Our customers build small robots and wafer-handling machines in which the drives sit inside slim joints. They need a short AC servo motor with a holding brake and an absolute encoder, and we want to make it ourselves.

1. **Output.** 100 W on a 200 V three-phase servo drive: 0.32 N m continuously at 3,000 r/min, 1.11 N m peak, 6,500 r/min top speed, at 40 °C ambient on a metal mount.
2. **Mounting.** It fits the 60 mm servo frame: 50 h7 pilot, 3 mm high, and four M5 socket screws on a 70 mm circle, put in from the motor's side.
3. **Shaft.** The tip stands 25 mm from the mounting face, 8 h6 over the last 20 mm, with a 3 x 3 mm key and an M3 thread in the end.
4. **Room.** No more than 90 mm behind the mounting face. Apart from the leads, nothing further than 50 mm from the shaft's axis.
5. **Mass.** No more than 900 g with leads.
6. **Shaft loads.** 69 N radially at the middle of the projecting shaft, and 59 N of thrust either way.
7. **Holding.** With power off it holds at least 0.35 N m for its whole life and rocks no more than 1° each way. It releases on 24 V, also when that is 10% low. It isn't used for stopping.
8. **Position.** 23 bits within a turn, over a 5 V serial link. The turn count survives a power cut on a cell outside the motor.
9. **Surroundings.** IP65, except at the shaft and the leads' ends.
10. **Connection.** Flying leads with 4-way power, 2-way brake and 9-way encoder plugs to suit our harness. The frame is earthed through the power lead.
11. **Volume.** 30,000 a year.

We make small motors and their parts, and new tooling is acceptable at this volume. Final assembly is by hand, at benches with presses and jigs; there is no automatic line.

# The design

## Where 90 mm goes

Stator, brake, bearings and encoder all share one short axis, so length governs the layout. The frame is 60 mm square anyway, so width is free.

Torque grows with rotor diameter squared times length. A rotor 33 mm over its magnets and 14.7 mm long needs a surface shear of 0.32 / (2π × 0.0165² × 0.0147) = 12.7 kPa at rated torque, and 44 kPa at peak.

From the mounting face back, the lengths are:
- front end turns and bearing: 10.3 mm
- stack: 14.7
- rear end turns, winding board and its cover: 9.6
- clearance: 0.78
- brake: 19.6
- rear bearing: 6
- encoder and cap: 16.5

That makes 77.5 mm.

| Choice | Taken | Alternative | Why it loses |
|---|---|---|---|
| Rotor | 33 mm, short | 20 mm, slim | Needs a 40 mm stack; the body grows to 103 mm |
| Stator | Twelve separate teeth | One closed ring | Wire must pass a 1.5 mm slot mouth, and the needle's lane stays empty |
| Brake | Springs close it, a coil opens it | Permanent magnet closes it | Opens only within a window of coil current, which shifts with heat and supply |
| Brake's place | Ahead of the rear bearing | Behind it | Puts about 20 mm of brake between the bearing and the code disc |
| Encoder | Optical | Magnetic | The brake coil's stray field is close by, and 23 bits are asked |

## Torque from twelve teeth and ten magnets

Each tooth is 5 mm wide and carries 160 turns of 0.236 mm wire. Four coils make a phase, as two parallel branches of two. At about 57 mm a turn, a coil and so a phase has 3.6 ohms. I estimate 0.335 N m at 1.1 A rms and 1.14 N m at 5.5 A peak with the magnets at 100 °C. Those margins are only 5% and 3%, so they need testing first.

Copper loss at rated current is 3 × 1.1² × 3.6 = 13 W cold and about 17 W hot. The stator is shrunk into the aluminium housing, so this heat leaves through the flange. At 6,500 r/min the line voltage's crest is 0.305 × 681 / 3 × √6 = 170 V with hot magnets and about 185 V with cold ones, below the 283 V that a 200 V supply gives.

The magnets are glued and banded with 0.2 mm of glass fibre. At top speed ten magnets of 2.3 g pull the band to about 9 MPa. The running gap is 0.4 mm.

Slot films stand 2 mm past the stack, each insulator cheek stands above the turns beside it, and a moulded cover parts the winding board from housing and brake. Only 0.78 mm separates that cover from the brake, and it must absorb the scatter of stack and mouldings. That tolerance chain has to be added up before release.

## Shaft and bearings

The bearings' middles are 56 mm apart, and the radial load acts 14.5 mm ahead of the front one. The front bearing therefore carries 69 × 70.5 / 56 = 87 N and the rear one 18 N. The front is a 6901 (12 x 24 x 6), the rear a 698 (8 x 19 x 6).

Where the 8 mm shaft begins, bending gives 69 × 9.5 / 50.3 = 13 MPa and peak torque 1,110 / 100.5 = 11 MPa of shear. Tripled for the notches at root and keyway, they combine to √(39² + 3 × 33²) = 69 MPa, against a fatigue strength of about 250 MPa for C45.

The rear bearing locates the shaft, because the code disc sits beside it. Its outer ring is trapped between bracket and brake yoke, its inner ring between a shaft shoulder and the encoder hub. The front bearing floats under a wave washer of 30 N. A pull above 30 N therefore takes up the rear bearing's play, an estimated 0.07 mm. This widens the optical gap and never closes it. A preload above 59 N would prevent it, but load the small rear bearing all its life. Whether the sensor still reads at 0.22 mm stays open; if not, the bearing needs less play or the washer more force.

## A brake that must hold when worn

Four springs of 4 N/mm, compressed 3.68 mm, give 59 N. They press the armature on a bakelite friction disc, and the disc on a fixed plate. The rubbing ring runs from 28 to 36 mm diameter, so its mean radius is 16 mm. New, at a friction of 0.4, it holds 2 × 0.4 × 59 × 16 = 755 N mm.

The air gap is 0.12 mm new. I estimate that the hot coil still opens it at 21.6 V up to 0.28 mm, which leaves 0.16 mm for wear. At that limit the springs give 56 N, and even a friction of 0.2 holds 358 N mm.

So small a gap can't come from ordinary tolerances. Three spacers set it, ground in classes 0.02 mm apart and picked to suit each armature and disc.

The disc floats on a square hub. The held shaft rocks 0.06 / 7.5 + 0.075 / 21 = 0.0116 rad, or 0.7° each way.

## Reading the angle

A lamp shines through a chrome-on-glass disc and a mask onto the sensor. A shim under the hub sets the 0.15 mm between disc and mask. The disc has 0.2 mm of radial play on its hub and is centred on the turning shaft before its glue cures. The board can also shift until the mask lies on the tracks. A wall on the encoder base keeps the lead's cores off the disc.

## Leads and seals

Power and brake cores share one 7 mm lead, which leaves a side cover toward the shaft end. The encoder has its own lead from the cap. A boot moulded on each sheath is trapped in a slot of cover or cap, so pull and twist don't reach the joints inside. The earth core has its own screw in the housing and a slack loop, so it goes taut last.

The O-ring between bracket and housing is squeezed from 1 to 0.75 mm, and the gaskets from 1 to 0.8 mm.

## How the pieces are made

| Pieces | Material | Process | What it asks of the shape |
|---|---|---|---|
| Housing, rear bracket | Aluminium A380 | Die-cast, then machined | Draft, and stock on machined faces |
| Stator and rotor sheets | Electrical steel M270-35A | Progressive die | Studs lock 42 sheets into a stack; a pierced sheet ends it |
| Insulators, board cover, bobbin, socket holder, cap, lead cover | PBT-GF30 V0 | Injection moulded | Draft of 0.5 to 1° on deep faces |
| Encoder base | PPS-GF40 | Injection moulded | Screw holes cored from the seat |
| Slot liners | PET film | Hot-formed | Folded shut over the wound coil |
| Terminal pins | Brass C260 | Headed from wire | A head anchors each in its moulding |
| Shaft | Steel C45 | Turned, milled, ground | Reliefs beside the bearing seats |
| Brake yoke, brake hub | Sintered steel | Pressed and sintered | Straight walls along the press |
| Armature, brake plate | Steel DC01 | Blanked, ground | Flat outlines |
| Brake spacers | Steel C10C | Cold-headed, ground | Plain tube |
| Brake springs | Spring steel | Coiled | Closed ends |
| Friction disc | Bakelite | Hot-pressed, faced, square milled | 0.2 mm of stock |
| Encoder hub | Aluminium 6061-T6 | Turned | Round throughout |
| Boards | FR4 | Etched, four layers | – |
| Gaskets; window sleeve | NBR | Die-cut; moulded | – |
| Lead boots | TPU | Moulded on the sheath | Parted along the lead |

Bearings, magnets, band, wire, the front bearing's wave washer, O-rings, dowel and clocking pin, key, shim, screws, earth terminal and washer, plugs, sockets, cables, code disc, mask, lamp and sensor are bought.

## Built by hand, round strong magnets

Each tooth is wound alone. The twelve are hooked into a ring, soldered to the board and shrunk into the housing, where a pin clocks them.

The brake is opened with 24 V and slid over its hub in plain view. Rear bearing and bracket follow. Only then is the housing lowered over the rotor, in a jig that holds the shaft between centres, since the magnets would otherwise snap to the teeth.

Encoder, cap and lead cover go on last. Their screws and plugs undo, so the encoder board and brake plug can be reached without opening the motor.

## Against the brief

1. **Output:** to be tested; estimates are 0.335 and 1.14 N m. Top speed fits the voltage; heating at 40 °C is to be tested.
2. **Mounting:** met, with a 50 h7 pilot 3 mm high and four M5 holes on a 70 mm circle. M5 heads clear the body by 0.25 mm, so there is no room for washers. The power lead loops past the mounting face, so the mount must leave it room beside the flange. The buyer has yet to be asked whether it can; if not, the cover's outlet must face rearward.
3. **Shaft:** met, 8 mm over 22 mm. Only 0.7 mm remains between keyway floor and M3 thread, and 0.3 mm at the thread's countersink.
4. **Room:** met, 77.5 mm long and 45 mm from the axis, at the lead cover's top corner.
5. **Mass:** 790 g by estimate; to be weighed.
6. **Shaft loads:** shaft stress met, at 13 MPa of bending and 11 MPa of shear; thrust has a positive path both ways, with the shift named above. Bearing life is to be tested.
7. **Holding:** not shown. Worn and at half the friction, 0.36 N m is only 2% above the need, which the springs' tolerance can use up. Either a least friction above 0.2 must be proven, or springs and coil made stronger. Rocking met at 0.7°. Friction and release at 21.6 V are to be tested.
8. **Position:** to be tested, once the encoder board has its circuits for 23 bits, the 5 V serial link and the turn count on the cell. They aren't in the model yet.
9. **IP65:** to be tested. The shaft has no oil seal, as allowed.
10. **Connection:** plugs of 4, 2 and 9 ways and the earth core are drawn. Their make, Mini Universal MATE-N-LOK, must be checked against the buyer's harness.
11. **Volume:** the pieces suit tooling, but bench times for 30,000 motors and their 360,000 wound teeth must be worked out; picking spacers and centring the disc remain skilled handwork.

design.py (build123d, millimetres) builds the pieces and their assembly, and ends with product, the parts list, where each made piece names the folder of its shop programs. Its other words: bodies: what moves as one, the first standing still; joins: how the copies of a body hold; joints: a tree, each at 0 in the pose drawn; after: joints that move first; flexible: thin and springy; stops: copies that meet at the end of a range; springs: their two ends; cables: drawn only; order: each copy with the way it comes from, and how far; show: about six seconds of the product at work; set: formed after fitting; in_place: wound, tied or threaded where it sits; carries: the load of its use; yearly: how many are made in a year; spec: the ratings, loads, sizes and flows of such a product; drives: what moves each axis; tools: tool points with their payload. Part 1 of 2:

FILE: design.py
"""Flat 100 W, 200 V AC servo motor with holding brake and absolute encoder."""

import math

from build123d import *


# ---------------------------------------------------------------- body and flange
CAP_H = 16.5  # encoder cap
BRACKET_L = 16  # rear bracket
HOUSING_L = 45  # joint face to mounting face
FLANGE = 60  # square of the 60 mm servo frame
FLANGE_T = 5.7
FLANGE_R = 5
FLANGE_DRAFT = 2
PILOT_D = 50  # h7 pilot of the 60 mm servo frame
PILOT_H = 3
MOUNT_PCD = 70
MOUNT_D = 5.8  # cored for M5
MOUNT_DRAFT = 2
GROOVE_D = 39  # middle of the ring groove in the pilot
GROOVE_W = 1.2
GROOVE_DEEP = 1
OPENING_D = 18
LIP_T = 1.2  # wall ahead of the front bearing
BREAK = 0.2  # broken edges
LEAD_IN = 0.3  # chamfer where a piece is pushed in
STOCK = 0.5  # on cast faces that are machined
BODY_DRAFT = 1
CORE_DRAFT = 1.5
RIB_DRAFT = 4
CAST_R = 1  # inside corners of the castings
ROOT_R = 0.6  # roots of ribs and bosses
RELIEF_R = 4.5  # room for the heads of the mounting screws
BODY_R = 2  # long edges of the body
FRONT_WALL = (3, 4)  # under the mounting face and under the pilot
DISH_D = (43, 48)  # floor and rim of the dish that clears the coils
FRONT_BOSS_D = 29
FRONT_RIBS = 6
RIB_T = 2
RIB_H = 1.6
REGISTER_D = 55.5  # takes the bracket's spigot and guides the stator in
REGISTER_L = 18.5
SLIP = 0.02  # play of a located seat
TIE_PCD = 61.5
TIE_ANGLE = 32  # the cap's screws lie mirrored about the diagonals
TIE_L = 25  # M3
TIE_THREAD = 10
DOWEL_D = 3
DOWEL_L = 8
DOWEL_ANGLE = 238
DOWEL_FLOAT = 0.4  # in the housing's radial slot: the spigot centres, and the dowel only clocks
CLOCK_PIN = (2.5, 4, 26.7)  # stands in a tooth's notch and clocks the stator: diameter, length, tip from the axis
CLEAR = {2: 2.4, 2.5: 2.9, 3: 3.4}  # clearance holes, ISO 273 medium
PITCH = {2: 0.4, 2.5: 0.45, 3: 0.5}  # ISO 261 coarse

# ---------------------------------------------------------------- rear bracket
SPIGOT_L = 3.5
BRACKET_BORE = 51  # at the spigot's end
BRACKET_DRAFT = 2.4  # of its core
REAR_WALL = 3.5
REAR_BOSS_D = 24  # pilots the encoder base
REAR_BOSS_H = 1.5
REAR_OPENING_D = 16.5
PAD_W = 7  # three pads carry the brake
PAD_LIP_H = 2
ORING = (54, 1)  # bore and cord
ORING_GROOVE_W = 1.3
ORING_AT = 0.5  # from the joint face

# ---------------------------------------------------------------- bearings
FRONT_BEARING = (12, 24, 6)  # 6901
FRONT_RACES = (15.5, 20.6)  # shoulders of its inner and outer ring
FRONT_CORNER = 0.5  # of the inner ring's bore
REAR_BEARING = (8, 19, 6)  # 698
REAR_RACES = (11.5, 16)
BALL_D = 3.2
BALLS = (10, 8)  # front and rear
SEAL_T = 0.6
SEAL_SUNK = 0.2
WASHER = (19.8, 23.8, 0.3)  # wave washer, captive behind the seat's O-ring: bore, outside, sheet
WASHER_H = 0.8  # working height
WASHER_PRESS = 0.2
SEAT_RING = (24, 1)  # O-ring that seals the floating outer ring and stops its creep: bore and cord
SEAT_GROOVE_D = 25.6

# ---------------------------------------------------------------- stator: 12 teeth, 160 turns of 0.236 grade 2 wire each, which fill 70% of their room
TEETH = 12
SHEET = 0.35
SHEETS = 42
STACK = SHEETS * SHEET
STACK_DEEP = 10.3  # mounting face to stack; keeps the board cover off the brake
INTERLOCK = (1, 0.2)  # half-sheared stud that locks a sheet into the next: diameter and height
INTERLOCK_FIT = 0.01
STATOR_INTERLOCKS = [(20.6, 0), (23, 0)]
STATOR_D = 55
SHRINK_FIT = 0.08  # half of it is left at 100 C
STATOR_BORE = 34.2
TOOTH_W = 5
SHOE_W = 7.4
SHOE_SLOPE = 20
SLOT_IN = 18.2  # axis to the shoe's root
SLOT_OUT = 24.2  # axis to the yoke
TONGUE_D = 1.2  # hooks a tooth to the next
TONGUE_AT = (26.3, 0.4)  # from the axis, and past the joint, which gives it a neck
TONGUE_PLAY = 0.04
NOTCH = (2.7, 0.9)  # for the winder's chuck and the clocking pin: width and depth
PEG_D = 1.2  # seats of the insulators' pegs
PEGS = [(18.4, 0), (25.2, 0)]
PEG_L = 1.5
PEG_PLAY = 0.1
PUNCH_R = 0.2
LINER_T = 0.25
LINER_OVER = 2  # creepage past each end of the stack
LINER_TUCK = 1.5  # the short flap, which lies under the long one
INSULATOR_T = 2.3
INSULATOR_BORE = 34.4
INSULATOR_W = (8.6, 12.4)  # inner and outer cheek
CHEEK_H = (4.6, 6)  # inner and outer; both stand above the end turns
CHEEK_D = (52, 53.4)  # front and rear
CHEEK_RELIEF = 25  # the ends of the outer cheek let the next tooth's tongue slide by
WRAP_GAP = (1.8, 1.5)  # in the rear cheek, round each pin: width and depth
MOULD_DRAFT = 1
MOULD_PLAY = 0.2  # where a moulding is located
MOULD_R = 0.5  # inside corners of the mouldings
WIRE_R = 0.3  # the first turn's bend
PIN_D = 0.8
PIN_L = 6.5
PIN_AT = (25.3, 2.2)  # along the tooth, and to each side
PIN_FLOOR = 1.5
PIN_HEAD = (1.2, 0.4)  # anchors the pin in the moulding
WRAP = (1.4, 1.1)  # wire wrapped round a pin: diameter and height
BOARD_T = 1.2
RING_BOARD = (35, 53.4)  # bore and outside
LEAD_PADS = (4.5, 21)  # pitch of U, V, W and their distance from the axis
PAD_HOLES = (1.1, 1.3)  # for the pins and for the cores
GUARD_T = (0.85, 0.9)  # cover that parts the board's joints from housing and brake: skirts and floor
GUARD_ROOM = 1.5  # under the board, for pin ends and cores
GUARD_H = 7.9
GUARD_SLOT = 6.4  # for the phase cores

# ---------------------------------------------------------------- rotor: 10 poles
POLES = 10
CORE_D = 27.4
ROTOR_D = 33  # over the magnets
MAGNET_W = 7.7
MAGNET_CROWN_R = 10  # thins the edges for a sine field
POLE_RIB_H = 0.9  # spaces the magnets
MAGNET_PLAY = 0.1  # between two ribs
BALANCE_HOLES = (5, 2.5, 20)  # count, diameter, circle; the interlocks lie between them
BOND = 0.03  # glue line
BAND_T = 0.2
SHAFT_ANGLE = -3
SHAFT_D = 8  # h6
SHAFT_OUT = 25
TIP_CHAMFER = 0.5
SHAFT_ROOT_R = 0.5
TIP_SINK_D = 3.8
TIP_THREAD = 6  # M3
KEY = (3, 12.5)  # 3 x 3 parallel key, section to DIN 6885
KEYWAY = (1.8, 14)  # depth to DIN 6885
COLLAR_D = 15
CORE_SEAT_D = 13  # knurled
HUB_SEAT_D = 10.5  # knurled
NECK = 0.5  # the shaft is this much thinner ahead of each knurl
KNURL_FIT = 0.06
BEARING_FIT = 0.004  # k5, in bearings with more than normal clearance
ENCODER_SEAT = (6, 4.7)  # diameter, and length behind the bearing
ENCODER_THREAD = 7.5  # M3
UNDERCUT = (0.9, 0.15)  # grinding relief: width and depth

# ---------------------------------------------------------------- brake: 4 x 15 N on two faces hold 0.39 N m down to a friction of 0.2; hot, at 21.6 V, it opens up to a gap of 0.28
BRAKE_D = 48
YOKE_H = 12
YOKE_BORE = 14.5
YOKE_FLOOR = 2.5
COIL_ROOM = (23.5, 37)
YOKE_SLOT_W = 4  # for the coil's leads
BRAKE_PCD = 42  # screws and springs
SPACER_ANGLE = 30
YOKE_THREAD = 6
BOBBIN_H = 9.2
BOBBIN_T = 0.8
BOBBIN_PLAY = 0.15
SPRING = (3.2, 0.5, 8, 10.8)  # outside, wire, working coils, free length
SPRING_ANGLE = 45
POCKET = (3.4, 7)  # diameter and depth
AIR_GAP = 0.12  # new; set within 0.02 by the class of the spacers
ARMATURE_T = 2.5
LINING = (36, 3)  # friction disc: diameter and thickness
LINING_RECESS = 0.3  # inside the rubbing ring, on the armature's side
LINING_STOCK = 0.2  # on its faces and in its square
LINING_DRAFT = 0.6
PLATE_T = 2
PLATE_D = 52
PLATE_BORE = 28
SINK_D = 5.6  # head of ISO 10642 M2.5
SPACER_D = 4.5
SPACER_BORE = 2.7
SPACER_L = AIR_GAP + ARMATURE_T + LINING[1]
GUIDE_PLAY = 0.15
HUB_AF = 18
HUB_R = 1.5
HUB_H = 6
HUB_PLAY = 0.12  # with the armature's play, the braked shaft rocks 0.7 degrees each way
HUB_CLEAR = 0.4  # above the armature
PUNCH_LAND = 0.15
SOCKET_NOTCH = (7, 19)  # in armature and plate: width, and its floor from the axis
BRAKE_SOCKET = (5.9, 7.6, 4.8)  # JST PH, 2 ways, side entry
BRAKE_SOCKET_AT = 19.6  # its back from the axis
BRAKE_LEGS = (2, 0.5, 3.4, 1.4)  # pitch, wire, length, from the socket's back
COIL_PLUG = (4.7, 6.85, 3.3)
COIL_PLUG_IN = 5
HOLDER = (6, 4.6, 2.8)  # carries the socket on the yoke
HOLDER_FOOT = (1.6, 5)  # shuts the yoke's slot: thickness and length

# ---------------------------------------------------------------- encoder
CODE_DISC = (12, 34, 0.8)  # bore, outside, thickness
DISC_PLAY = 0.4  # on the spigot: the tracks are centred on the turning shaft before the glue is cured
DISC_DEEP = 5.5  # bracket to disc
TRACK_R = 15
OPTIC_GAP = 0.15
SHIM = (6, 12, 0.3)  # DIN 988, picked from 0.1 to 0.5 to set that gap
SENSOR = (5, 0.9)  # square and height
MASK = (4, 0.55)
LAMP = (4, 3)  # diameter and height
LAMP_LEGS = (19.5, 2.54, 0.45)  # from the axis, pitch, wire
LAMP_HOLE = 0.9
DISC_FLANGE = (18, 1.2)
DISC_SPIGOT_L = 1.4
DISC_NOSE_D = 10.6  # clamps the rear bearing's inner ring
DISC_WEB = 1.6
BASE_D = 38
SHROUD_T = 1.2  # wall round the code disc
HEAD_NOTCH = (5, 3.3)  # in it, over the brake's screws: width and height
BASE_T = 2
BASE_PEG = (2, 1.6, 20)  # diameter, length, from the axis
PILLAR_D = 5
PILLAR_PCD = 41
PILLAR_ANGLE = 30
FINGER = (1.6, 1.1)  # holds the board until it is set: width and thickness
BOARD_PLAY = 0.7  # in fingers and screw holes: the mask is set on the tracks before the screws are tightened
ENCODER_BOARD = (7, 47)  # bore and outside
BOARD_FLAT = 18.5
SOCKET = (12, 4, 4.3)  # JST GH, 7 ways, side entry
SOCKET_AT = 8.5
SOCKET_PITCH = 1.25
BOARD_PLUG = (9.5, 6, 2.8)
BOARD_PLUG_IN = 3

# ---------------------------------------------------------------- covers and leads
WALL = 1.6  # of cap and cover
CAP_D = 55
CAP_ACROSS = 58
CAP_FLAT_W = 24
CAP_R = 2.5
EAR = (5.6, 4.5)  # width and height
CAP_THREAD = 6  # M2.5
GASKET_T = 1
GASKET_GAP = 0.8  # squeezed
GASKET_W = 2.5
COVER_W = 30.8
COVER_TOP_W = 24.5
COVER_X = 2.1  # off the middle
COVER_TOP = 43  # from the axis
COVER_BEVEL = 4.2
COVER_R = 0.5
COVER_DEEP = 16  # mounting face to the cover's front
COVER_L = 28
COVER_SLOPE = 3  # bevel of the rear edge
COVER_SCREWS = (31, 14)  # apart, where the wall takes blind holes, and from the front
COVER_THREAD = 3.6  # M2
COVER_EAR = (6, 3)  # width and height
COVER_NOTCH = 4.6  # round the other screw's head
COVER_STOP_D = 4
SEAT_Y = 29.1  # milled seat of the cover
BOSS = (12, 1.5)  # collar of the lead boot: diameter and length
LEAD_D = 7
LEAD_Y = 36.3
BOOT_SLOT = (9, 2)  # in the wall, open to the rim: width and flare
BOOT_SQUEEZE = 0.15  # of the neck in the slot, and of the foot on the gasket
BOOT_FLANGE = (14, 4.9, 3)  # behind the wall: width, height over the lead, thickness
SHEATH_BORE = 5.4
SHEATH_OVER = (0.5, 2)  # where the mould shuts on the sheath, inside and outside
WINDOW = (9, 10.4, 2)  # for the phase cores and the brake's plug: width, height, corner
SLEEVE = (0.8, 1.3, 1)  # lines the window: wall, depth and ears
EARTH_AT = (10.9, 21.8)  # from the middle, and from the cover's front
TAG = (5.5, 0.8, 3.4, 5, 9.8)  # crimped ring terminal: ring, sheet, barrel, its start and end
TAG_ANGLE = 20
LOCK_WASHER = (3.2, 7, 0.5)  # DIN 137
PLUG_PITCH = 4.14  # Mini Universal MATE-N-LOK
PLUG_L = (11.9, 11.8)  # body and noses
PLUG_RIM = 0.75
LATCH = (3.4, 12, 1, 1.5)  # width, length, thickness, lift

# ---------------------------------------------------------------- heights above the cap's back
BRACKET_Z = CAP_H
HOUSING_Z = BRACKET_Z + BRACKET_L
FACE_Z = HOUSING_Z + HOUSING_L
TIP_Z = FACE_Z + SHAFT_OUT
WASHER_Z = FACE_Z + PILOT_H - LIP_T - WASHER_H
FRONT_BEARING_Z = WASHER_Z - FRONT_BEARING[2]
SEAT_RING_Z = FRONT_BEARING_Z + FRONT_BEARING[2] / 2
STACK_TOP = FACE_Z - STACK_DEEP
STACK_Z = STACK_TOP - STACK
RING_BOARD_Z = STACK_Z - CHEEK_H[1] - BOARD_T
GUARD_Z = RING_BOARD_Z - GUARD_ROOM - GUARD_T[1]
YOKE_Z = BRACKET_Z + REAR_BEARING[2]
ARMATURE_Z = YOKE_Z + YOKE_H + AIR_GAP
LINING_Z = ARMATURE_Z + ARMATURE_T
PLATE_Z = LINING_Z + LINING[1]
HUB_Z = LINING_Z + HUB_CLEAR
BRAKE_SOCKET_Z = YOKE_Z + YOKE_H + HOLDER[2]
SHAFT_Z = BRACKET_Z - ENCODER_SEAT[1]
DISC_TOP = BRACKET_Z - DISC_DEEP
DISC_HUB_Z = DISC_TOP - DISC_SPIGOT_L
PILLAR_H = DISC_DEEP + CODE_DISC[2] + OPTIC_GAP + MASK[1] + SENSOR[1]
SENSOR_Z = BRACKET_Z - PILLAR_H
COVER_Z = FACE_Z - COVER_DEEP
WINDOW_Z = HOUSING_Z + SPIGOT_L + WINDOW[1] / 2
PARTING = HOUSING_L - FLANGE_T

BELOW = (Align.CENTER, Align.CENTER, Align.MAX)
ABOVE = (Align.CENTER, Align.CENTER, Align.MIN)


def tan(angle):
    return math.tan(math.radians(angle))


def circle_of(diameter, count, start=0):
    """The places of a bolt circle."""
    return [(diameter / 2 * math.cos(a), diameter / 2 * math.sin(a)) for a in (math.radians(start + k * 360 / count) for k in range(count))]


TIE_SCREWS = circle_of(TIE_PCD, 4, TIE_ANGLE)
CAP_SCREWS = circle_of(TIE_PCD, 4, 90 - TIE_ANGLE)
DOWEL = circle_of(TIE_PCD, 1, DOWEL_ANGLE)[0]
YOKE_SCREWS = circle_of(BRAKE_PCD, 3)
SPACERS = circle_of(BRAKE_PCD, 3, SPACER_ANGLE)
SPRINGS = circle_of(BRAKE_PCD, 4, SPRING_ANGLE)
PILLARS = circle_of(PILLAR_PCD, 3, PILLAR_ANGLE)
TOOTH_ANGLES = [90 + (k + 0.5) * 360 / TEETH for k in range(TEETH)]
CLOCK_PIN_PLACE = Rot(Z=TOOTH_ANGLES[0]) * Pos(CLOCK_PIN[2], 0, STACK_Z + CLOCK_PIN[0]) * Rot(Y=90)
ROTOR_INTERLOCKS = circle_of(BALANCE_HOLES[2], BALANCE_HOLES[0], 180 / BALANCE_HOLES[0])
PINS = [Vector(PIN_AT[0], side * PIN_AT[1]).rotate(Axis.Z, a) for a in TOOTH_ANGLES for side in (-1, 1)]
PIN_SEATS = [(PIN_AT[0], side * PIN_AT[1], PIN_FLOOR) for side in (-1, 1)]
PHASE_PADS = [(k * LEAD_PADS[0], LEAD_PADS[1]) for k in (-1, 0, 1)]
BRAKE_SOCKET_LEGS = [(side * BRAKE_LEGS[0] / 2, BRAKE_SOCKET_AT + BRAKE_LEGS[3]) for side in (-1, 1)]
COVER_HOLES = [(side * COVER_SCREWS[0] / 2, COVER_Z - COVER_SCREWS[1]) for side in (-1, 1)]
EARTH_HOLE = (EARTH_AT[0], COVER_Z - EARTH_AT[1])


def section(points):
    """Half the section of a round piece, from (radius, height) points; a third number rounds that corner."""
    with BuildSketch(Plane.XZ) as half:
        Polygon(*[p[:2] for p in points], align=None)
        for r, z, radius in (p for p in points if len(p) == 3):
            fillet(half.vertices().sort_by_distance((r, z, 0))[0], radius)
    return half.sketch


def ring_section(bore, outside, height, edge=0):
    """Half the section of a plain ring, with its edges chamfered by edge."""
    with BuildSketch(Plane.XZ) as half:
        with Locations(((bore + outside) / 4, height / 2)):
            Rectangle((outside - bore) / 2, height)
        if edge:
            chamfer(half.vertices(), edge)
    return half.sketch


def drill_depth(d, thread):
    """A blind hole is drilled two pitches past its thread."""
    return thread + 2 * PITCH[d]


def tapped_hole(d, thread):
    """A blind tapped hole that goes down from z = 0."""
    core = (d - PITCH[d]) / 2
    deep = drill_depth(d, thread)
    with BuildPart() as hole:
        revolve(section([(0, 0), (d / 2, 0), (d / 2, -thread), (core, -thread), (core, -deep), (0, -deep - core * tan(20))]))
    return hole.part


# ================================================================ housing and bracket
def body_outline(size):
    """The body's section: a square, relieved at the corners for the mounting screws."""
    relief = MOUNT_PCD / 2 * math.sqrt(0.5) - RELIEF_R - (FLANGE - size) / 2
    with BuildSketch() as outline:
        Rectangle(size, 2 * relief)
        Rectangle(2 * relief, size)
        corners = outline.vertices().sort_by_distance((0, 0, 0))
        fillet(corners[:4], RELIEF_R)
        fillet(outline.vertices().filter_by(lambda v: max(abs(v.X), abs(v.Y)) > size / 2 - 0.01), BODY_R)
    return outline.sketch


def boss_section(radius, foot, top):
    """Half the section of a cast boss, with draft and a rounded root."""
    sunk = foot + math.copysign(STOCK, foot - top)
    return section([(0, sunk), (radius + ROOT_R, sunk), (radius + ROOT_R, foot), (radius, foot, ROOT_R), (radius - abs(top - foot) * tan(RIB_DRAFT), top), (0, top)])


def rib(thickness, height, length):
    """A cast rib that stands on z = 0 and runs along +x, with draft and rounded roots."""
    half = [(thickness / 2 + CAST_R, -STOCK), (thickness / 2 + CAST_R, 0), (thickness / 2, 0), (thickness / 2 - height * tan(RIB_DRAFT), height)]
    with BuildPart() as bar:
        with BuildSketch(Plane.YZ):
            Polygon(*half, *[(-y, z) for y, z in half[::-1]], align=None)
            fillet(vertices().filter_by(lambda v: abs(abs(v.X) - thickness / 2) < SLIP), ROOT_R)
        extrude(amount=length)
    return bar.part


PILOT_TOP = HOUSING_L + PILOT_H
SHOULDER = STACK_TOP - HOUSING_Z
CAST_BORE_R = STATOR_D / 2 - 0.05  # at the joint face
FRONT_BOSS_Z = FRONT_BEARING_Z - HOUSING_Z - LEAD_IN
FRONT_SEAT_R = (FRONT_BEARING[1] + SLIP) / 2
STATOR_SEAT_R = (STATOR_D - SHRINK_FIT) / 2

# Turned faces as (radius, height), each in the order in which it is cut
STATOR_SEAT = [(REGISTER_D / 2 + STOCK, 0), (REGISTER_D / 2, STOCK), (REGISTER_D / 2, REGISTER_L), (STATOR_SEAT_R, REGISTER_L + 1), (STATOR_SEAT_R, SHOULDER), (STATOR_SEAT_R - 1.5, SHOULDER)]
FRONT_SEAT = [(FRONT_SEAT_R + STOCK, FRONT_BOSS_Z), (FRONT_SEAT_R, FRONT_BOSS_Z + STOCK), (FRONT_SEAT_R, PILOT_TOP - LIP_T), (OPENING_D / 2, PILOT_TOP - LIP_T), (OPENING_D / 2, PILOT_TOP)]
PILOT = [(PILOT_D / 2 - BREAK, PILOT_TOP), (PILOT_D / 2, PILOT_TOP - BREAK), (PILOT_D / 2, HOUSING_L), (FLANGE * 0.75, HOUSING_L)]


def cast_housing():
    """The housing as it leaves the die."""
    floor, dish = HOUSING_L - FRONT_WALL[0], PILOT_TOP - FRONT_WALL[1]
    seat, lip = FRONT_SEAT_R - STOCK + BREAK, PILOT_TOP - LIP_T - STOCK
    with BuildPart() as casting:
        with BuildSketch(Plane.XY.offset(PARTING)):
            RectangleRounded(FLANGE, FLANGE, FLANGE_R)
        extrude(amount=FLANGE_T + STOCK, taper=FLANGE_DRAFT)
        extrude(Pos(Z=PARTING) * body_outline(FLANGE), amount=-PARTING - STOCK, taper=BODY_DRAFT)
        revolve(boss_section(PILOT_D / 2 + STOCK, HOUSING_L + STOCK, PILOT_TOP))
        with BuildSketch(Plane.XY.offset(HOUSING_L + STOCK)):
            with PolarLocations(MOUNT_PCD / 2, 4, 45):
                Circle(MOUNT_D / 2)
        extrude(amount=-FLANGE_T - STOCK, taper=MOUNT_DRAFT, mode=Mode.SUBTRACT)
        revolve(section([(0, -STOCK), (CAST_BORE_R, -STOCK), (CAST_BORE_R - floor * tan(CORE_DRAFT), floor, CAST_R), (DISH_D[1] / 2, floor, CAST_R), (DISH_D[0] / 2, dish, CAST_R),
                         (FRONT_BOSS_D / 2 + (dish - FRONT_BOSS_Z) * tan(RIB_DRAFT), dish, CAST_R), (FRONT_BOSS_D / 2, FRONT_BOSS_Z), (seat, FRONT_BOSS_Z),
                         (seat - (lip - FRONT_BOSS_Z) * tan(RIB_DRAFT), lip, CAST_R), (OPENING_D / 2 - LEAD_IN, lip), (OPENING_D / 2 - STOCK, PILOT_TOP), (0, PILOT_TOP)]), mode=Mode.SUBTRACT)
        with PolarLocations(FRONT_BOSS_D / 2 - STOCK, FRONT_RIBS):  # ribs tie the bearing boss to the wall
            add(Pos(Z=dish) * Rot(X=180) * rib(RIB_T, RIB_H, (DISH_D[1] - FRONT_BOSS_D) / 2 + 2 * STOCK))
    return casting.part


def make_housing():
    seat = Plane(origin=(0, SEAT_Y, -HOUSING_Z), x_dir=(-1, 0, 0), z_dir=(0, 1, 0))
    with BuildPart() as housing:
        add(cast_housing())
        split(bisect_by=Plane.XY)
        revolve(section([(0, 0), *STATOR_SEAT, (0, SHOULDER)]), mode=Mode.SUBTRACT)
        revolve(section([(0, FRONT_BOSS_Z), *FRONT_SEAT[:-1], (OPENING_D / 2, PILOT_TOP - BREAK), (OPENING_D / 2 + BREAK, PILOT_TOP), (0, PILOT_TOP)]), mode=Mode.SUBTRACT)
        revolve(Pos(Z=SEAT_RING_Z - HOUSING_Z - ORING_GROOVE_W / 2) * ring_section(OPENING_D, SEAT_GROOVE_D, ORING_GROOVE_W), mode=Mode.SUBTRACT)
        revolve(section([*PILOT, (PILOT[-1][0], PILOT_TOP)]), mode=Mode.SUBTRACT)
        chamfer(housing.faces().filter_by(Plane.XY).filter_by_position(Axis.Z, HOUSING_L - SLIP, HOUSING_L + SLIP)[0].outer_wire().edges(), BREAK)
        with BuildSketch(Plane.XY.offset(PILOT_TOP)):
            Circle((GROOVE_D + GROOVE_W) / 2)
            Circle((GROOVE_D - GROOVE_W) / 2, mode=Mode.SUBTRACT)
        extrude(amount=-GROOVE_DEEP, mode=Mode.SUBTRACT)
        with BuildSketch(seat):  # seat of the lead cover
            Rectangle(FLANGE, COVER_Z + STOCK, align=(Align.CENTER, Align.MIN))
        extrude(amount=FLANGE / 2 - SEAT_Y, mode=Mode.SUBTRACT)
        with BuildSketch(seat):  # window for the leads, and the earth screw's hole
            with Locations((0, WINDOW_Z)):
                RectangleRounded(*WINDOW)
            with Locations((-EARTH_HOLE[0], EARTH_HOLE[1])):
                Circle(3 / 2)
        extrude(amount=-SEAT_Y / 3, mode=Mode.SUBTRACT)
        with Locations(*[Location((x, SEAT_Y, z - HOUSING_Z), (-90, 0, 0)) for x, z in COVER_HOLES]):
            add(tapped_hole(2, COVER_THREAD), mode=Mode.SUBTRACT)
        with Locations(*[Location((x, y, 0), (180, 0, 0)) for x, y in TIE_SCREWS]):
            add(tapped_hole(3, TIE_THREAD), mode=Mode.SUBTRACT)
        with BuildSketch():
            with Locations(DOWEL):
                SlotCenterToCenter(DOWEL_FLOAT, DOWEL_D + SLIP, rotation=DOWEL_ANGLE)
        extrude(amount=DOWEL_L / 2 + 1, mode=Mode.SUBTRACT)
        with Locations(Pos(Z=-HOUSING_Z) * CLOCK_PIN_PLACE):
            Cylinder((CLOCK_PIN[0] - SLIP) / 2, CLOCK_PIN[1], align=ABOVE, mode=Mode.SUBTRACT)
    return housing.part


SPIGOT_TOP = BRACKET_L + SPIGOT_L
SPIGOT_R = (REGISTER_D - SLIP) / 2
PAD_H = YOKE_Z - BRACKET_Z
REAR_SEAT_R = (REAR_BEARING[1] + SLIP) / 2
SPIGOT = [(SPIGOT_R - LEAD_IN, SPIGOT_TOP), (SPIGOT_R, SPIGOT_TOP - STOCK), (SPIGOT_R, BRACKET_L), (FLANGE * 0.65, BRACKET_L)]
BRAKE_SEAT = [(BRAKE_D / 2 + 2 * SLIP + LEAD_IN, PAD_H + PAD_LIP_H), (BRAKE_D / 2 + 2 * SLIP, PAD_H + PAD_LIP_H - LEAD_IN), (BRAKE_D / 2 + 2 * SLIP, PAD_H), (REAR_SEAT_R + LEAD_IN, PAD_H),
              (REAR_SEAT_R, PAD_H - LEAD_IN), (REAR_SEAT_R, 0), (REAR_OPENING_D / 2, 0), (REAR_OPENING_D / 2, -REAR_BOSS_H)]
REAR_FACE = [(REAR_BOSS_D / 2 - LEAD_IN, -REAR_BOSS_H), (REAR_BOSS_D / 2, LEAD_IN - REAR_BOSS_H), (REAR_BOSS_D / 2, 0), (FLANGE * 0.65, 0)]


def cast_bracket():
    """The rear bracket as it leaves the die."""
    top, pad, seat = SPIGOT_TOP + STOCK, PAD_H + STOCK, REAR_SEAT_R - LEAD_IN
    wall = BRACKET_BORE / 2 - (SPIGOT_TOP - REAR_WALL) * tan(BRACKET_DRAFT)
    with BuildPart() as casting:
        extrude(Pos(Z=BRACKET_L + STOCK) * body_outline(FLANGE - 2 * (PARTING - STOCK) * tan(BODY_DRAFT)), amount=-BRACKET_L - 2 * STOCK, taper=BODY_DRAFT)
        revolve(boss_section(SPIGOT_R + STOCK, BRACKET_L + STOCK, top))
        revolve(boss_section(REAR_BOSS_D / 2 + STOCK, -STOCK, -REAR_BOSS_H))
        revolve(section([(0, top), (BRACKET_BORE / 2, top), (wall, REAR_WALL, CAST_R), (REAR_BOSS_D / 2 + (pad - REAR_WALL) * tan(RIB_DRAFT), REAR_WALL, CAST_R), (REAR_BOSS_D / 2, pad), (seat, pad),
                         (seat - PAD_H * tan(RIB_DRAFT), STOCK, ROOT_R), (REAR_OPENING_D / 2 - LEAD_IN, STOCK), (REAR_OPENING_D / 2 - STOCK, -REAR_BOSS_H), (0, -REAR_BOSS_H)]), mode=Mode.SUBTRACT)
        with PolarLocations(REAR_BOSS_D / 2 - STOCK, len(YOKE_SCREWS)):  # broad ribs carry the brake
            add(Pos(Z=REAR_WALL) * rib(PAD_W, pad - REAR_WALL, (BRACKET_BORE - REAR_BOSS_D) / 2 + STOCK))
        with BuildSketch(Plane.XY.offset(pad)):  # lips that centre the brake
            with PolarLocations(BRACKET_BORE / 2, len(YOKE_SCREWS)):
                Rectangle((BRACKET_BORE - BRAKE_D) / 2 + STOCK, PAD_W - 2, align=(Align.MAX, Align.CENTER))
        extrude(amount=PAD_LIP_H - STOCK, taper=RIB_DRAFT)
    return casting.part


def make_rear_bracket():
    with BuildPart() as bracket:
        add(cast_bracket())
        split(bisect_by=Plane.XY.offset(SPIGOT_TOP), keep=Keep.BOTTOM)
        revolve(section([*SPIGOT, (SPIGOT[-1][0], SPIGOT_TOP)]), mode=Mode.SUBTRACT)
        revolve(section([(0, BRAKE_SEAT[0][1]), *BRAKE_SEAT, (0, -REAR_BOSS_H)]), mode=Mode.SUBTRACT)
        revolve(section([*REAR_FACE, (REAR_FACE[-1][0], -REAR_BOSS_H)]), mode=Mode.SUBTRACT)
        revolve(Pos(Z=BRACKET_L + ORING_AT) * ring_section(ORING[0], FLANGE, ORING_GROOVE_W), mode=Mode.SUBTRACT)
        with Locations(*TIE_SCREWS, *YOKE_SCREWS):
            Cylinder(CLEAR[3] / 2, BRACKET_L, align=ABOVE, mode=Mode.SUBTRACT)
        with Locations(*PILLARS):
            Cylinder(2 / 2, REAR_WALL, align=ABOVE, mode=Mode.SUBTRACT)
        with Locations(*[Location((x, y, 0), (180, 0, 0)) for x, y in CAP_SCREWS]):
            add(tapped_hole(2.5, CAP_THREAD), mode=Mode.SUBTRACT)
        with Locations((-BASE_PEG[2], 0)):
            Cylinder((BASE_PEG[0] + MOULD_PLAY) / 2, BASE_PEG[1] + LEAD_IN, align=ABOVE, mode=Mode.SUBTRACT)
        with Locations((*DOWEL, BRACKET_L)):
            Cylinder((DOWEL_D - SLIP) / 2, DOWEL_L / 2, align=BELOW, mode=Mode.SUBTRACT)
    return bracket.part


# ================================================================ stator
def tooth_outline():
    """One of the twelve segments, along +x from the motor's axis."""
    half = 180 / TEETH
    tip = SLOT_IN - (SHOE_W - TOOTH_W) / 2 * tan(SHOE_SLOPE)
    side = [(0, SHOE_W / 2), (tip, SHOE_W / 2), (SLOT_IN, TOOTH_W / 2), (SLOT_OUT, TOOTH_W / 2), (SLOT_OUT, SLOT_OUT * tan(half)), (STATOR_D, STATOR_D * tan(half))]
    with BuildSketch() as tooth:
        Polygon(*[(x, -y) for x, y in side], *side[::-1], align=None)
        fillet(tooth.vertices().filter_by(lambda v: abs(abs(v.Y) - TOOTH_W / 2) < 0.01), PUNCH_R)
        Circle(STATOR_D / 2, mode=Mode.INTERSECT)
        Circle(STATOR_BORE / 2, mode=Mode.SUBTRACT)
        with PolarLocations(TONGUE_AT[0], 1, half):
            with Locations((0, TONGUE_AT[1])):
                Circle(TONGUE_D / 2)
        with PolarLocations(TONGUE_AT[0], 1, -half):
            with Locations((0, TONGUE_AT[1])):
                Circle((TONGUE_D + TONGUE_PLAY) / 2, mode=Mode.SUBTRACT)
        fillet(tooth.vertices().filter_by(lambda v: abs(math.hypot(v.X, v.Y) - TONGUE_AT[0]) < TONGUE_D / 2 and abs(abs(v.Y) - v.X * tan(half)) < 0.01), PUNCH_R)
        with Locations((STATOR_D / 2, 0)):
            RectangleRounded(2 * NOTCH[1], NOTCH[0], PUNCH_R, mode=Mode.SUBTRACT)
        with Locations(*PEGS):
            Circle(PEG_D / 2, mode=Mode.SUBTRACT)
    return tooth.sketch


def lamination(outline, interlocks, end):
    """A sheet with studs above and pits below; the sheet that ends a stack is pierced there instead."""
    d, high = INTERLOCK
    with BuildPart() as sheet:
        extrude(outline, amount=SHEET)
        with Locations(*interlocks):
            if not end:
                Cylinder((d + INTERLOCK_FIT) / 2, SHEET + high, align=ABOVE)
            Cylinder(d / 2, SHEET if end else high, align=ABOVE, mode=Mode.SUBTRACT)
    return sheet.part


def make_stator_lamination():
    return lamination(tooth_outline(), STATOR_INTERLOCKS, end=False)


def make_stator_end_lamination():
    return lamination(tooth_outline(), STATOR_INTERLOCKS, end=True)


def insulator(outside):
    """The end plate of a tooth: a saddle between two cheeks, and two pegs."""
    tip = SLOT_IN - (INSULATOR_W[0] - TOOTH_W) / 2 * tan(SHOE_SLOPE)
    inner = [(0, INSULATOR_W[0] / 2), (tip, INSULATOR_W[0] / 2), (SLOT_IN, TOOTH_W / 2)]
    outer = [(SLOT_OUT, INSULATOR_W[1] / 2), (STATOR_D / 2, INSULATOR_W[1] / 2 - (STATOR_D / 2 - SLOT_OUT) * tan(CHEEK_RELIEF))]
    with BuildPart() as plate:
        with BuildSketch(Plane.YZ.offset(SLOT_IN - 0.5)):
            Rectangle(TOOTH_W, INSULATOR_T, align=(Align.CENTER, Align.MIN))
            fillet(vertices().group_by(Axis.Y)[-1], WIRE_R)
        extrude(amount=SLOT_OUT - SLOT_IN + 1)
        with BuildSketch():
            Polygon(*[(x, -y) for x, y in inner], *inner[::-1], align=None)
            Circle(INSULATOR_BORE / 2, mode=Mode.SUBTRACT)
        extrude(amount=CHEEK_H[0], taper=MOULD_DRAFT)
        with BuildSketch():
            Polygon(*[(x, -y) for x, y in outer], *outer[::-1], align=None)
            Circle(outside / 2, mode=Mode.INTERSECT)
        extrude(amount=CHEEK_H[1], taper=MOULD_DRAFT)
        with Locations(*PEGS):
            Cone((PEG_D - PEG_PLAY) / 2 - 0.1, (PEG_D - PEG_PLAY) / 2, PEG_L, align=BELOW)
    return plate.part


def make_front_insulator():
    with BuildPart() as front:
        add(insulator(CHEEK_D[0]))
    return front.part


def make_rear_insulator():
    with BuildPart() as rear:
        add(insulator(CHEEK_D[1]))
        with Locations(*[(x, y, CHEEK_H[1]) for x, y, _ in PIN_SEATS]):  # the board lies on what is left of the cheek
            Box(CHEEK_D[1] - 2 * SLOT_OUT, *WRAP_GAP, align=BELOW, mode=Mode.SUBTRACT)
        with Locations(*PIN_SEATS):
            add(make_terminal_pin(), mode=Mode.SUBTRACT)
    return rear.part


def slot_edge(x, films):
    """y of the line that lies so many films inside the slot's middle."""
    return x * tan(180 / TEETH) - (SLIP + films * (LINER_T + SLIP)) / math.cos(math.pi / TEETH)


def liner_path():
    """The outer face of a liner: short flap, shoe, tooth, yoke, and the long flap back to the slot's mouth."""
    rise = (slot_edge(SLOT_IN, 1) - TOOTH_W / 2) / (1 + tan(SHOE_SLOPE) * tan(180 / TEETH))
    mouth = SLOT_IN - rise * tan(SHOE_SLOPE)
    flap = [(x, slot_edge(x, 1)) for x in (mouth + LINER_TUCK, mouth)]
    return [Vector(p) for p in (*flap, (SLOT_IN, TOOTH_W / 2), (SLOT_OUT, TOOTH_W / 2), *[(x, slot_edge(x, 0)) for x in (SLOT_OUT, mouth)])]


def inside_of(path):
    """The film's other face, to the left of path."""
    normals = [(b - a).normalized().rotate(Axis.Z, 90) for a, b in zip(path, path[1:])]
    return [p + (m + n) * LINER_T / (1 + m.dot(n)) for p, m, n in zip(path, normals[:1] + normals, normals + normals[-1:])]


def film(path):
    """A strip of film along z, creased at the corners of path."""
    inside = inside_of(path)
    with BuildPart() as strip:
        with BuildSketch():
            with BuildLine():
                FilletPolyline(*path, radius=2 * LINER_T)
                FilletPolyline(*inside, radius=LINER_T)
                Line(path[0], inside[0])
                Line(path[-1], inside[-1])
            make_face()
        extrude(amount=STACK / 2 + LINER_OVER, both=True)
    return strip.part


def make_slot_liner():
    """Folded shut over the wound coil side: one film lies toward the iron, and two between neighbouring coils."""
    return film(liner_path())


def make_coil():
    """The wound bundle, thicker toward the yoke, with each end wrapped round its pin."""
    wide, long = TOOTH_W + 2 * LINER_T, STACK + 2 * INSULATOR_T
    wrap = -STACK / 2 - CHEEK_H[1] + WRAP_GAP[1] - 0.1
    tuck = liner_path()[0].X
    with BuildPart() as coil:
        for x, films in ((SLOT_IN + LINER_T, 2), (tuck + LINER_T, 2), (tuck + 2 * LINER_T, 1), (SLOT_OUT - 2 * LINER_T, 1), (SLOT_OUT - LINER_T, 2)):
            build = slot_edge(x, films) - wide / 2
            with BuildSketch(Plane.YZ.offset(x)):
                RectangleRounded(wide + 2 * build, long + 2 * build, build + WIRE_R)
        loft(ruled=True)
        with BuildSketch(Plane.YZ):
            RectangleRounded(wide, long, WIRE_R)
        extrude(amount=SLOT_OUT, mode=Mode.SUBTRACT)
        chamfer(coil.faces().sort_by(Axis.X)[-1].inner_wires()[0].edges(), BREAK)
        with BuildSketch(Plane.YZ.offset(SLOT_OUT - 1)):
            with Locations(*[(side * PIN_AT[1], wrap - LEAD_IN) for side in (-1, 1)]):
                Circle((WRAP[0] - PIN_D) / 4)
        extrude(amount=PIN_AT[0] - SLOT_OUT + 1)
        with Locations(*[(PIN_AT[0], side * PIN_AT[1], wrap) for side in (-1, 1)]):
            Cylinder(WRAP[0] / 2, WRAP[1], align=BELOW)
            Cylinder(PIN_D / 2 + SLIP, WRAP[1], align=BELOW, mode=Mode.SUBTRACT)
    return coil.part


PIN_PROFILE = [(0, 0), (PIN_HEAD[0] / 2, 0), (PIN_HEAD[0] / 2, PIN_HEAD[1]), (PIN_D / 2, PIN_HEAD[1]), (PIN_D / 2, PIN_L - BREAK), (PIN_D / 2 - BREAK, PIN_L), (0, PIN_L)]


def make_terminal_pin():
    with BuildPart() as pin:
        revolve(section(PIN_PROFILE))
    return pin.part


def make_winding_board():
    with BuildPart() as board:
        with BuildSketch():
            Circle(RING_BOARD[1] / 2)
            Circle(RING_BOARD[0] / 2, mode=Mode.SUBTRACT)
            for places, hole in zip((PINS, PHASE_PADS), PAD_HOLES):
                with Locations(*places):
                    Circle(hole / 2, mode=Mode.SUBTRACT)
        extrude(amount=BOARD_T)
    return board.part


GUARD_R = (RING_BOARD[1] + PEG_PLAY) / 2
GUARD_LEAN = GUARD_H * tan(MOULD_DRAFT / 2)


def board_cover_cup():
    """The inner skirt meets the board's bore; the outer one rises past its rim and the wraps."""
    (skirt, floor), bore = GUARD_T, RING_BOARD[0] / 2
    with BuildPart() as cup:
        revolve(section([(bore, 0), (GUARD_R + skirt, 0, LEAD_IN), (GUARD_R + skirt + GUARD_LEAN, GUARD_H), (GUARD_R + GUARD_LEAN, GUARD_H), (GUARD_R, floor, LEAD_IN),
                         (bore + skirt, floor, LEAD_IN), (bore + skirt, floor + GUARD_ROOM), (bore, floor + GUARD_ROOM)]))
    return cup.part


def make_board_cover():
    with BuildPart() as cover:
        add(board_cover_cup())
        with BuildSketch(Plane.XZ.offset(-LEAD_PADS[1])):
            with Locations((0, GUARD_T[1])):
                Trapezoid(GUARD_SLOT, GUARD_H, 90 + MOULD_DRAFT, align=(Align.CENTER, Align.MIN))
        extrude(amount=-GUARD_R, mode=Mode.SUBTRACT)
    return cover.part


# ================================================================ rotor
# The shaft from its rear end on: (diameter, where that step ends)
SHAFT_STEPS = [(d, z - SHAFT_Z) for d, z in (
    (ENCODER_SEAT[0] - SLIP, BRACKET_Z + LEAD_IN),
    (REAR_BEARING[0] + BEARING_FIT, YOKE_Z),
    (HUB_SEAT_D - NECK, HUB_Z - LEAD_IN),
    (HUB_SEAT_D + KNURL_FIT, HUB_Z + HUB_H),
    (CORE_SEAT_D - NECK, STACK_Z - LEAD_IN),
    (CORE_SEAT_D + KNURL_FIT, STACK_TOP),
    (COLLAR_D, FRONT_BEARING_Z),
    (FRONT_BEARING[0] + BEARING_FIT, FACE_Z + PILOT_H),
    (SHAFT_D, TIP_Z))]
SHAFT_L = TIP_Z - SHAFT_Z
SHAFT_ROOT = SHAFT_STEPS[7][1]
UNDERCUTS = [(SHAFT_STEPS[1][0], SHAFT_STEPS[1][1] - UNDERCUT[0]), (SHAFT_STEPS[7][0], SHAFT_STEPS[6][1])]


def shaft_contour(stock=None):
    """(radius, height) from the rear end to the tip, with a lead-in on every step; stock is what each step keeps for grinding."""
    points, before, start = [], 0, 0
    for (d, end), (after, _), more in zip(SHAFT_STEPS, SHAFT_STEPS[1:] + [(0, 0)], stock or [0] * len(SHAFT_STEPS)):
        rise, fall = min(LEAD_IN, (d - before) / 2), LEAD_IN if after else TIP_CHAMFER
        points += [(d / 2 - rise, start), (d / 2 + more, start + rise + more)] if d > before else [(d / 2 + more, start)]
        points += [(d / 2 + more, end - fall - more), (d / 2 - fall, end)] if d > after else [(d / 2 + more, end)]
        before, start = d, end
    return [p for p, q in zip(points, [(0, 0)] + points) if math.dist(p, q) > 0.001]


def make_shaft():
    with BuildPart() as shaft:
        revolve(section([(0, 0), *shaft_contour(), (0, SHAFT_L)]))
        fillet(shaft.edges().filter_by_position(Axis.Z, SHAFT_ROOT - SLIP, SHAFT_ROOT + SLIP).sort_by(SortBy.LENGTH)[0], SHAFT_ROOT_R)
        for d, z in UNDERCUTS:
            revolve(Pos(Z=z) * ring_section(d - 2 * UNDERCUT[1], COLLAR_D, UNDERCUT[0]), mode=Mode.SUBTRACT)
        with Locations(Location((0, 0, SHAFT_L))):
            add(tapped_hole(3, TIP_THREAD), mode=Mode.SUBTRACT)
            Cone(0, TIP_SINK_D / 2, TIP_SINK_D / 2, align=BELOW, mode=Mode.SUBTRACT)
        with Locations(Rot(X=180)):  # holds the encoder hub
            add(tapped_hole(3, ENCODER_THREAD), mode=Mode.SUBTRACT)
            Cone(0, TIP_SINK_D / 2, TIP_SINK_D / 2, align=BELOW, mode=Mode.SUBTRACT)
        with BuildSketch(Plane.XZ.offset(KEYWAY[0] - SHAFT_D / 2)):
            with Locations((0, SHAFT_L)):
                SlotOverall(2 * KEYWAY[1], KEY[0] - SLIP, rotation=90)
        extrude(amount=-KEYWAY[0], mode=Mode.SUBTRACT)
    return shaft.part


def make_key():
    with BuildPart() as key:
        with BuildSketch(Plane.XZ):
            SlotOverall(2 * KEY[1], KEY[0], rotation=90)
            Rectangle(KEY[0], KEY[1], align=(Align.CENTER, Align.MAX), mode=Mode.INTERSECT)
        extrude(amount=-KEY[0])
        chamfer(key.edges().filter_by(Plane.XZ).filter_by(lambda e: e.center().Z < -BREAK), BREAK)
    return key.part


def core_outline():
    with BuildSketch() as core:
        Circle(CORE_D / 2 + POLE_RIB_H)
        with PolarLocations(CORE_D / 2, POLES):
            Rectangle(3 * POLE_RIB_H, MAGNET_W + MAGNET_PLAY, mode=Mode.SUBTRACT)
        fillet(core.vertices().sort_by_distance((0, 0, 0))[-2 * POLES:], PUNCH_R)
        Circle(CORE_D / 2)
        Circle(CORE_SEAT_D / 2, mode=Mode.SUBTRACT)
        with PolarLocations(BALANCE_HOLES[2] / 2, BALANCE_HOLES[0]):
            Circle(BALANCE_HOLES[1] / 2, mode=Mode.SUBTRACT)
    return core.sketch


def make_rotor_lamination():
    return lamination(core_outline(), ROTOR_INTERLOCKS, end=False)


def make_rotor_end_lamination():
    return lamination(core_outline(), ROTOR_INTERLOCKS, end=True)


def make_magnet():
    with BuildPart() as magnet:
        with BuildSketch():
            with Locations((ROTOR_D / 2 - MAGNET_CROWN_R, 0)):
                Circle(MAGNET_CROWN_R)
                Rectangle(2 * MAGNET_CROWN_R, MAGNET_W, align=(Align.MIN, Align.CENTER), mode=Mode.INTERSECT)
            Circle(CORE_D / 2 + BOND, mode=Mode.SUBTRACT)
        extrude(amount=STACK)
    return magnet.part


def make_magnet_band():
    with BuildPart() as band:
        revolve(ring_section(ROTOR_D, ROTOR_D + 2 * BAND_T, STACK))
    return band.part


# ================================================================ bearings
def make_inner_ring(bearing, races, corner):
    with BuildPart() as ring:
        revolve(ring_section(bearing[0], races[0], bearing[2]))
        chamfer(ring.edges().filter_by(GeomType.CIRCLE).group_by(SortBy.RADIUS)[0], corner)
        with Locations((0, 0, bearing[2] / 2)):  # raceway
            Torus(sum(races) / 4, BALL_D / 2 + SLIP, mode=Mode.SUBTRACT)
    return ring.part


def make_outer_ring(bearing, races, balls):  # with its balls
    with BuildPart() as ring:
        revolve(ring_section(races[1], bearing[1], bearing[2]))
        chamfer(ring.edges().filter_by(GeomType.CIRCLE).group_by(SortBy.RADIUS)[-1], LEAD_IN)
        with Locations(*[(x, y, bearing[2] / 2) for x, y in circle_of(sum(races) / 2, balls, 180 / balls)]):
            Sphere(BALL_D / 2)
    return ring.part


def make_bearing_seal(races):
    with BuildPart() as seal:
        revolve(ring_section(races[0], races[1], SEAL_T))
    return seal.part

def make_wave_washer():
    wave = (WASHER_H + WASHER_PRESS - WASHER[2]) / 2
    rims = [Edge.make_spline([(x, y, wave + wave * math.cos(3 * math.atan2(y, x))) for x, y in circle_of(d, 36)], periodic=True) for d in WASHER[:2]]
    with BuildPart() as washer:
        extrude(Face.make_surface_from_curves(*rims), amount=WASHER[2], dir=(0, 0, 1))
    return washer.part


# ================================================================ brake
def coil_room():
    """The ring between the poles, with a slot through the outer one for the leads."""
    with BuildSketch() as room:
        with Locations((0, BRAKE_PCD / 2)):
            Rectangle(YOKE_SLOT_W, BRAKE_D - COIL_ROOM[1])
        Circle(COIL_ROOM[1] / 2)
        Circle(COIL_ROOM[0] / 2, mode=Mode.SUBTRACT)
    return room.sketch


def make_brake_yoke():
    with BuildPart() as yoke:
        revolve(ring_section(YOKE_BORE, BRAKE_D, YOKE_H))
        extrude(Pos(Z=YOKE_FLOOR) * coil_room(), amount=YOKE_H, mode=Mode.SUBTRACT)
        with Locations(*[(x, y, YOKE_H) for x, y in SPRINGS]):
            Cylinder(POCKET[0] / 2, POCKET[1], align=BELOW, mode=Mode.SUBTRACT)
        with Locations(*[(x, y, YOKE_H) for x, y in SPACERS]):
            add(tapped_hole(2.5, YOKE_THREAD), mode=Mode.SUBTRACT)
        with Locations(*[Location((x, y, 0), (180, 0, 0)) for x, y in YOKE_SCREWS]):
            add(tapped_hole(3, YOKE_THREAD), mode=Mode.SUBTRACT)
    return yoke.part


BOBBIN_R = (COIL_ROOM[0] / 2 + BOBBIN_PLAY, COIL_ROOM[1] / 2 - BOBBIN_PLAY)
BOBBIN_LEAN = (BOBBIN_R[1] - BOBBIN_R[0]) * tan(MOULD_DRAFT)
WINDING = [(BOBBIN_R[1], BOBBIN_T), (BOBBIN_R[0] + BOBBIN_T, BOBBIN_T + BOBBIN_LEAN), (BOBBIN_R[0] + BOBBIN_T, BOBBIN_H - BOBBIN_T - BOBBIN_LEAN), (BOBBIN_R[1], BOBBIN_H - BOBBIN_T)]


def make_brake_bobbin():
    with BuildPart() as bobbin:
        revolve(section([(BOBBIN_R[0], 0), (BOBBIN_R[1], 0), *WINDING, (BOBBIN_R[1], BOBBIN_H), (BOBBIN_R[0] - BOBBIN_H * tan(MOULD_DRAFT / 2), BOBBIN_H)]))
    return bobbin.part


def make_brake_coil():  # 1070 turns of 0.17 wire, 79 ohms
    with BuildPart() as coil:
        revolve(section(WINDING))
        Cylinder(BOBBIN_R[1] - BREAK, BOBBIN_H, align=ABOVE, mode=Mode.INTERSECT)
    return coil.part


def make_brake_spring():
    with BuildPart() as spring:
        revolve(ring_section(SPRING[0] - 2 * SPRING[1], SPRING[0], POCKET[1] + AIR_GAP))
    return spring.part


def socket_notch():
    with BuildSketch() as notch:
        with Locations((0, SOCKET_NOTCH[1])):
            RectangleRounded(SOCKET_NOTCH[0], PLATE_D / 2, CAST_R, align=(Align.CENTER, Align.MIN))
    return notch.sketch


def armature_outline():
    with BuildSketch() as outline:
        Circle(BRAKE_D / 2)
        with PolarLocations(BRAKE_PCD / 2 + SPACER_D, len(SPACERS), SPACER_ANGLE):
            SlotCenterToCenter(2 * SPACER_D, SPACER_D + GUIDE_PLAY, mode=Mode.SUBTRACT)
        add(socket_notch(), mode=Mode.SUBTRACT)
        fillet(outline.vertices().filter_by(lambda v: abs(math.hypot(v.X, v.Y) - BRAKE_D / 2) < 0.01 and abs(v.Y) > 1), CAST_R)
        Circle(YOKE_BORE / 2, mode=Mode.SUBTRACT)  # covers the inner pole
    return outline.sketch


def make_armature():
    with BuildPart() as armature:
        extrude(armature_outline(), amount=ARMATURE_T)
    return armature.part


SQUARE = HUB_AF + HUB_PLAY


def pressed_lining():
    """The friction disc as it leaves the press."""
    with BuildPart() as disc:
        with BuildSketch(Plane.XY.offset(-LINING_STOCK)):
            Circle(LINING[0] / 2)
            RectangleRounded(SQUARE - 2 * LINING_STOCK, SQUARE - 2 * LINING_STOCK, HUB_R, mode=Mode.SUBTRACT)
        extrude(amount=LINING[1] + 2 * LINING_STOCK, taper=LINING_DRAFT)
        chamfer(disc.faces().sort_by(Axis.Z)[-1].inner_wires()[0].edges(), LEAD_IN + 2 * LINING_STOCK)
        with Locations((0, 0, -LINING_STOCK)):
            Cone(PLATE_BORE / 2 + LINING_STOCK, PLATE_BORE / 2 - LINING_RECESS, LINING_STOCK + LINING_RECESS, align=ABOVE, mode=Mode.SUBTRACT)
    return disc.part


def make_friction_disc():
    with BuildPart() as disc:
        add(pressed_lining())
        split(bisect_by=Plane.XY)
        split(bisect_by=Plane.XY.offset(LINING[1]), keep=Keep.BOTTOM)
        with BuildSketch():
            RectangleRounded(SQUARE, SQUARE, HUB_R)
        extrude(amount=LINING[1], mode=Mode.SUBTRACT)
    return disc.part


def hub_outline(inset=0):
    with BuildSketch() as outline:
        RectangleRounded(HUB_AF - 2 * inset, HUB_AF - 2 * inset, HUB_R - inset)
    return outline.sketch


def make_brake_hub():
    bore = HUB_SEAT_D / 2
    with BuildPart() as hub:
        extrude(Pos(Z=LEAD_IN) * hub_outline(), amount=HUB_H - 2 * LEAD_IN)
        for z, rise in ((LEAD_IN, -LEAD_IN), (HUB_H - LEAD_IN, LEAD_IN)):  # each chamfer ends on a land, which spares the punch
            extrude(Pos(Z=z) * hub_outline(PUNCH_LAND), amount=rise, taper=45)
        revolve(section([(0, 0), (bore + PUNCH_LAND + LEAD_IN, 0), (bore + PUNCH_LAND, LEAD_IN), (bore, LEAD_IN), (bore, HUB_H - LEAD_IN),
                         (bore + PUNCH_LAND, HUB_H - LEAD_IN), (bore + PUNCH_LAND + LEAD_IN, HUB_H), (0, HUB_H)]), mode=Mode.SUBTRACT)
    return hub.part


def plate_outline():
    with BuildSketch() as outline:
        Circle(PLATE_D / 2)
        add(socket_notch(), mode=Mode.SUBTRACT)
        fillet(outline.vertices().group_by(Axis.Y)[-1], CAST_R)
        Circle(PLATE_BORE / 2, mode=Mode.SUBTRACT)
    return outline.sketch


def make_brake_plate():
    with BuildPart() as plate:
        extrude(plate_outline(), amount=PLATE_T)
        with Locations(*[(x, y, PLATE_T) for x, y in SPACERS]):
            CounterSinkHole(CLEAR[2.5] / 2, SINK_D / 2, counter_sink_angle=90)
    return plate.part


def make_socket_holder():
    """It lies on the outer pole at z = 0, with its foot in the slot; the coil's leads are soldered to the socket's legs under it."""
    with BuildPart() as holder:
        with Locations((0, BRAKE_SOCKET_AT)):
            Box(*HOLDER, align=(Align.CENTER, Align.MIN, Align.MIN))
        with BuildSketch():
            with Locations((0, BRAKE_D / 2)):
                Rectangle(YOKE_SLOT_W - PEG_PLAY, HOLDER_FOOT[0], align=(Align.CENTER, Align.MAX))
        extrude(amount=-HOLDER_FOOT[1], taper=MOULD_DRAFT)
        with Locations(*BRAKE_SOCKET_LEGS):
            Cylinder(BRAKE_LEGS[1], HOLDER[2], align=ABOVE, mode=Mode.SUBTRACT)
    return holder.part


def make_brake_spacer():
    with BuildPart() as spacer:
        revolve(ring_section(SPACER_BORE, SPACER_D, SPACER_L))
        chamfer(spacer.edges().filter_by(GeomType.CIRCLE).group_by(SortBy.RADIUS)[-1], BREAK)
    return spacer.part


# ================================================================ encoder
DISC_HUB_L = BRACKET_Z - SHIM[2] - DISC_HUB_Z
DISC_HUB_NOSE = [(DISC_NOSE_D / 2 - BREAK, DISC_HUB_L), (DISC_NOSE_D / 2, DISC_HUB_L - BREAK), (DISC_NOSE_D / 2, DISC_SPIGOT_L + DISC_FLANGE[1]), (DISC_FLANGE[0] / 2, DISC_SPIGOT_L + DISC_FLANGE[1])]
DISC_SPIGOT_R = (CODE_DISC[0] - DISC_PLAY) / 2
DISC_HUB_SEAT = [(DISC_SPIGOT_R - LEAD_IN, 0), (DISC_SPIGOT_R, LEAD_IN), (DISC_SPIGOT_R, DISC_SPIGOT_L), (DISC_FLANGE[0] / 2, DISC_SPIGOT_L)]
DISC_HUB_BORE = [(ENCODER_SEAT[0] / 2 + LEAD_IN, DISC_HUB_L), (ENCODER_SEAT[0] / 2, DISC_HUB_L - LEAD_IN), (ENCODER_SEAT[0] / 2, DISC_WEB), (CLEAR[3] / 2, DISC_WEB)]


def make_encoder_hub():
    with BuildPart() as hub:
        revolve(section([(CLEAR[3] / 2, 0), *DISC_HUB_SEAT, *DISC_HUB_NOSE[::-1], *DISC_HUB_BORE]))
    return hub.part


def make_code_disc():
    with BuildPart() as disc:
        revolve(ring_section(*CODE_DISC))
    return disc.part


def head_notches():
    """Room for the heads of the brake's screws, under the shroud."""
    with BuildPart() as notches:
        with BuildSketch():
            with PolarLocations(BRAKE_PCD / 2, len(YOKE_SCREWS), 180):
                Rectangle(HEAD_NOTCH[0] + 2, HEAD_NOTCH[0])
        extrude(amount=HEAD_NOTCH[1], taper=MOULD_DRAFT)
    return notches.part
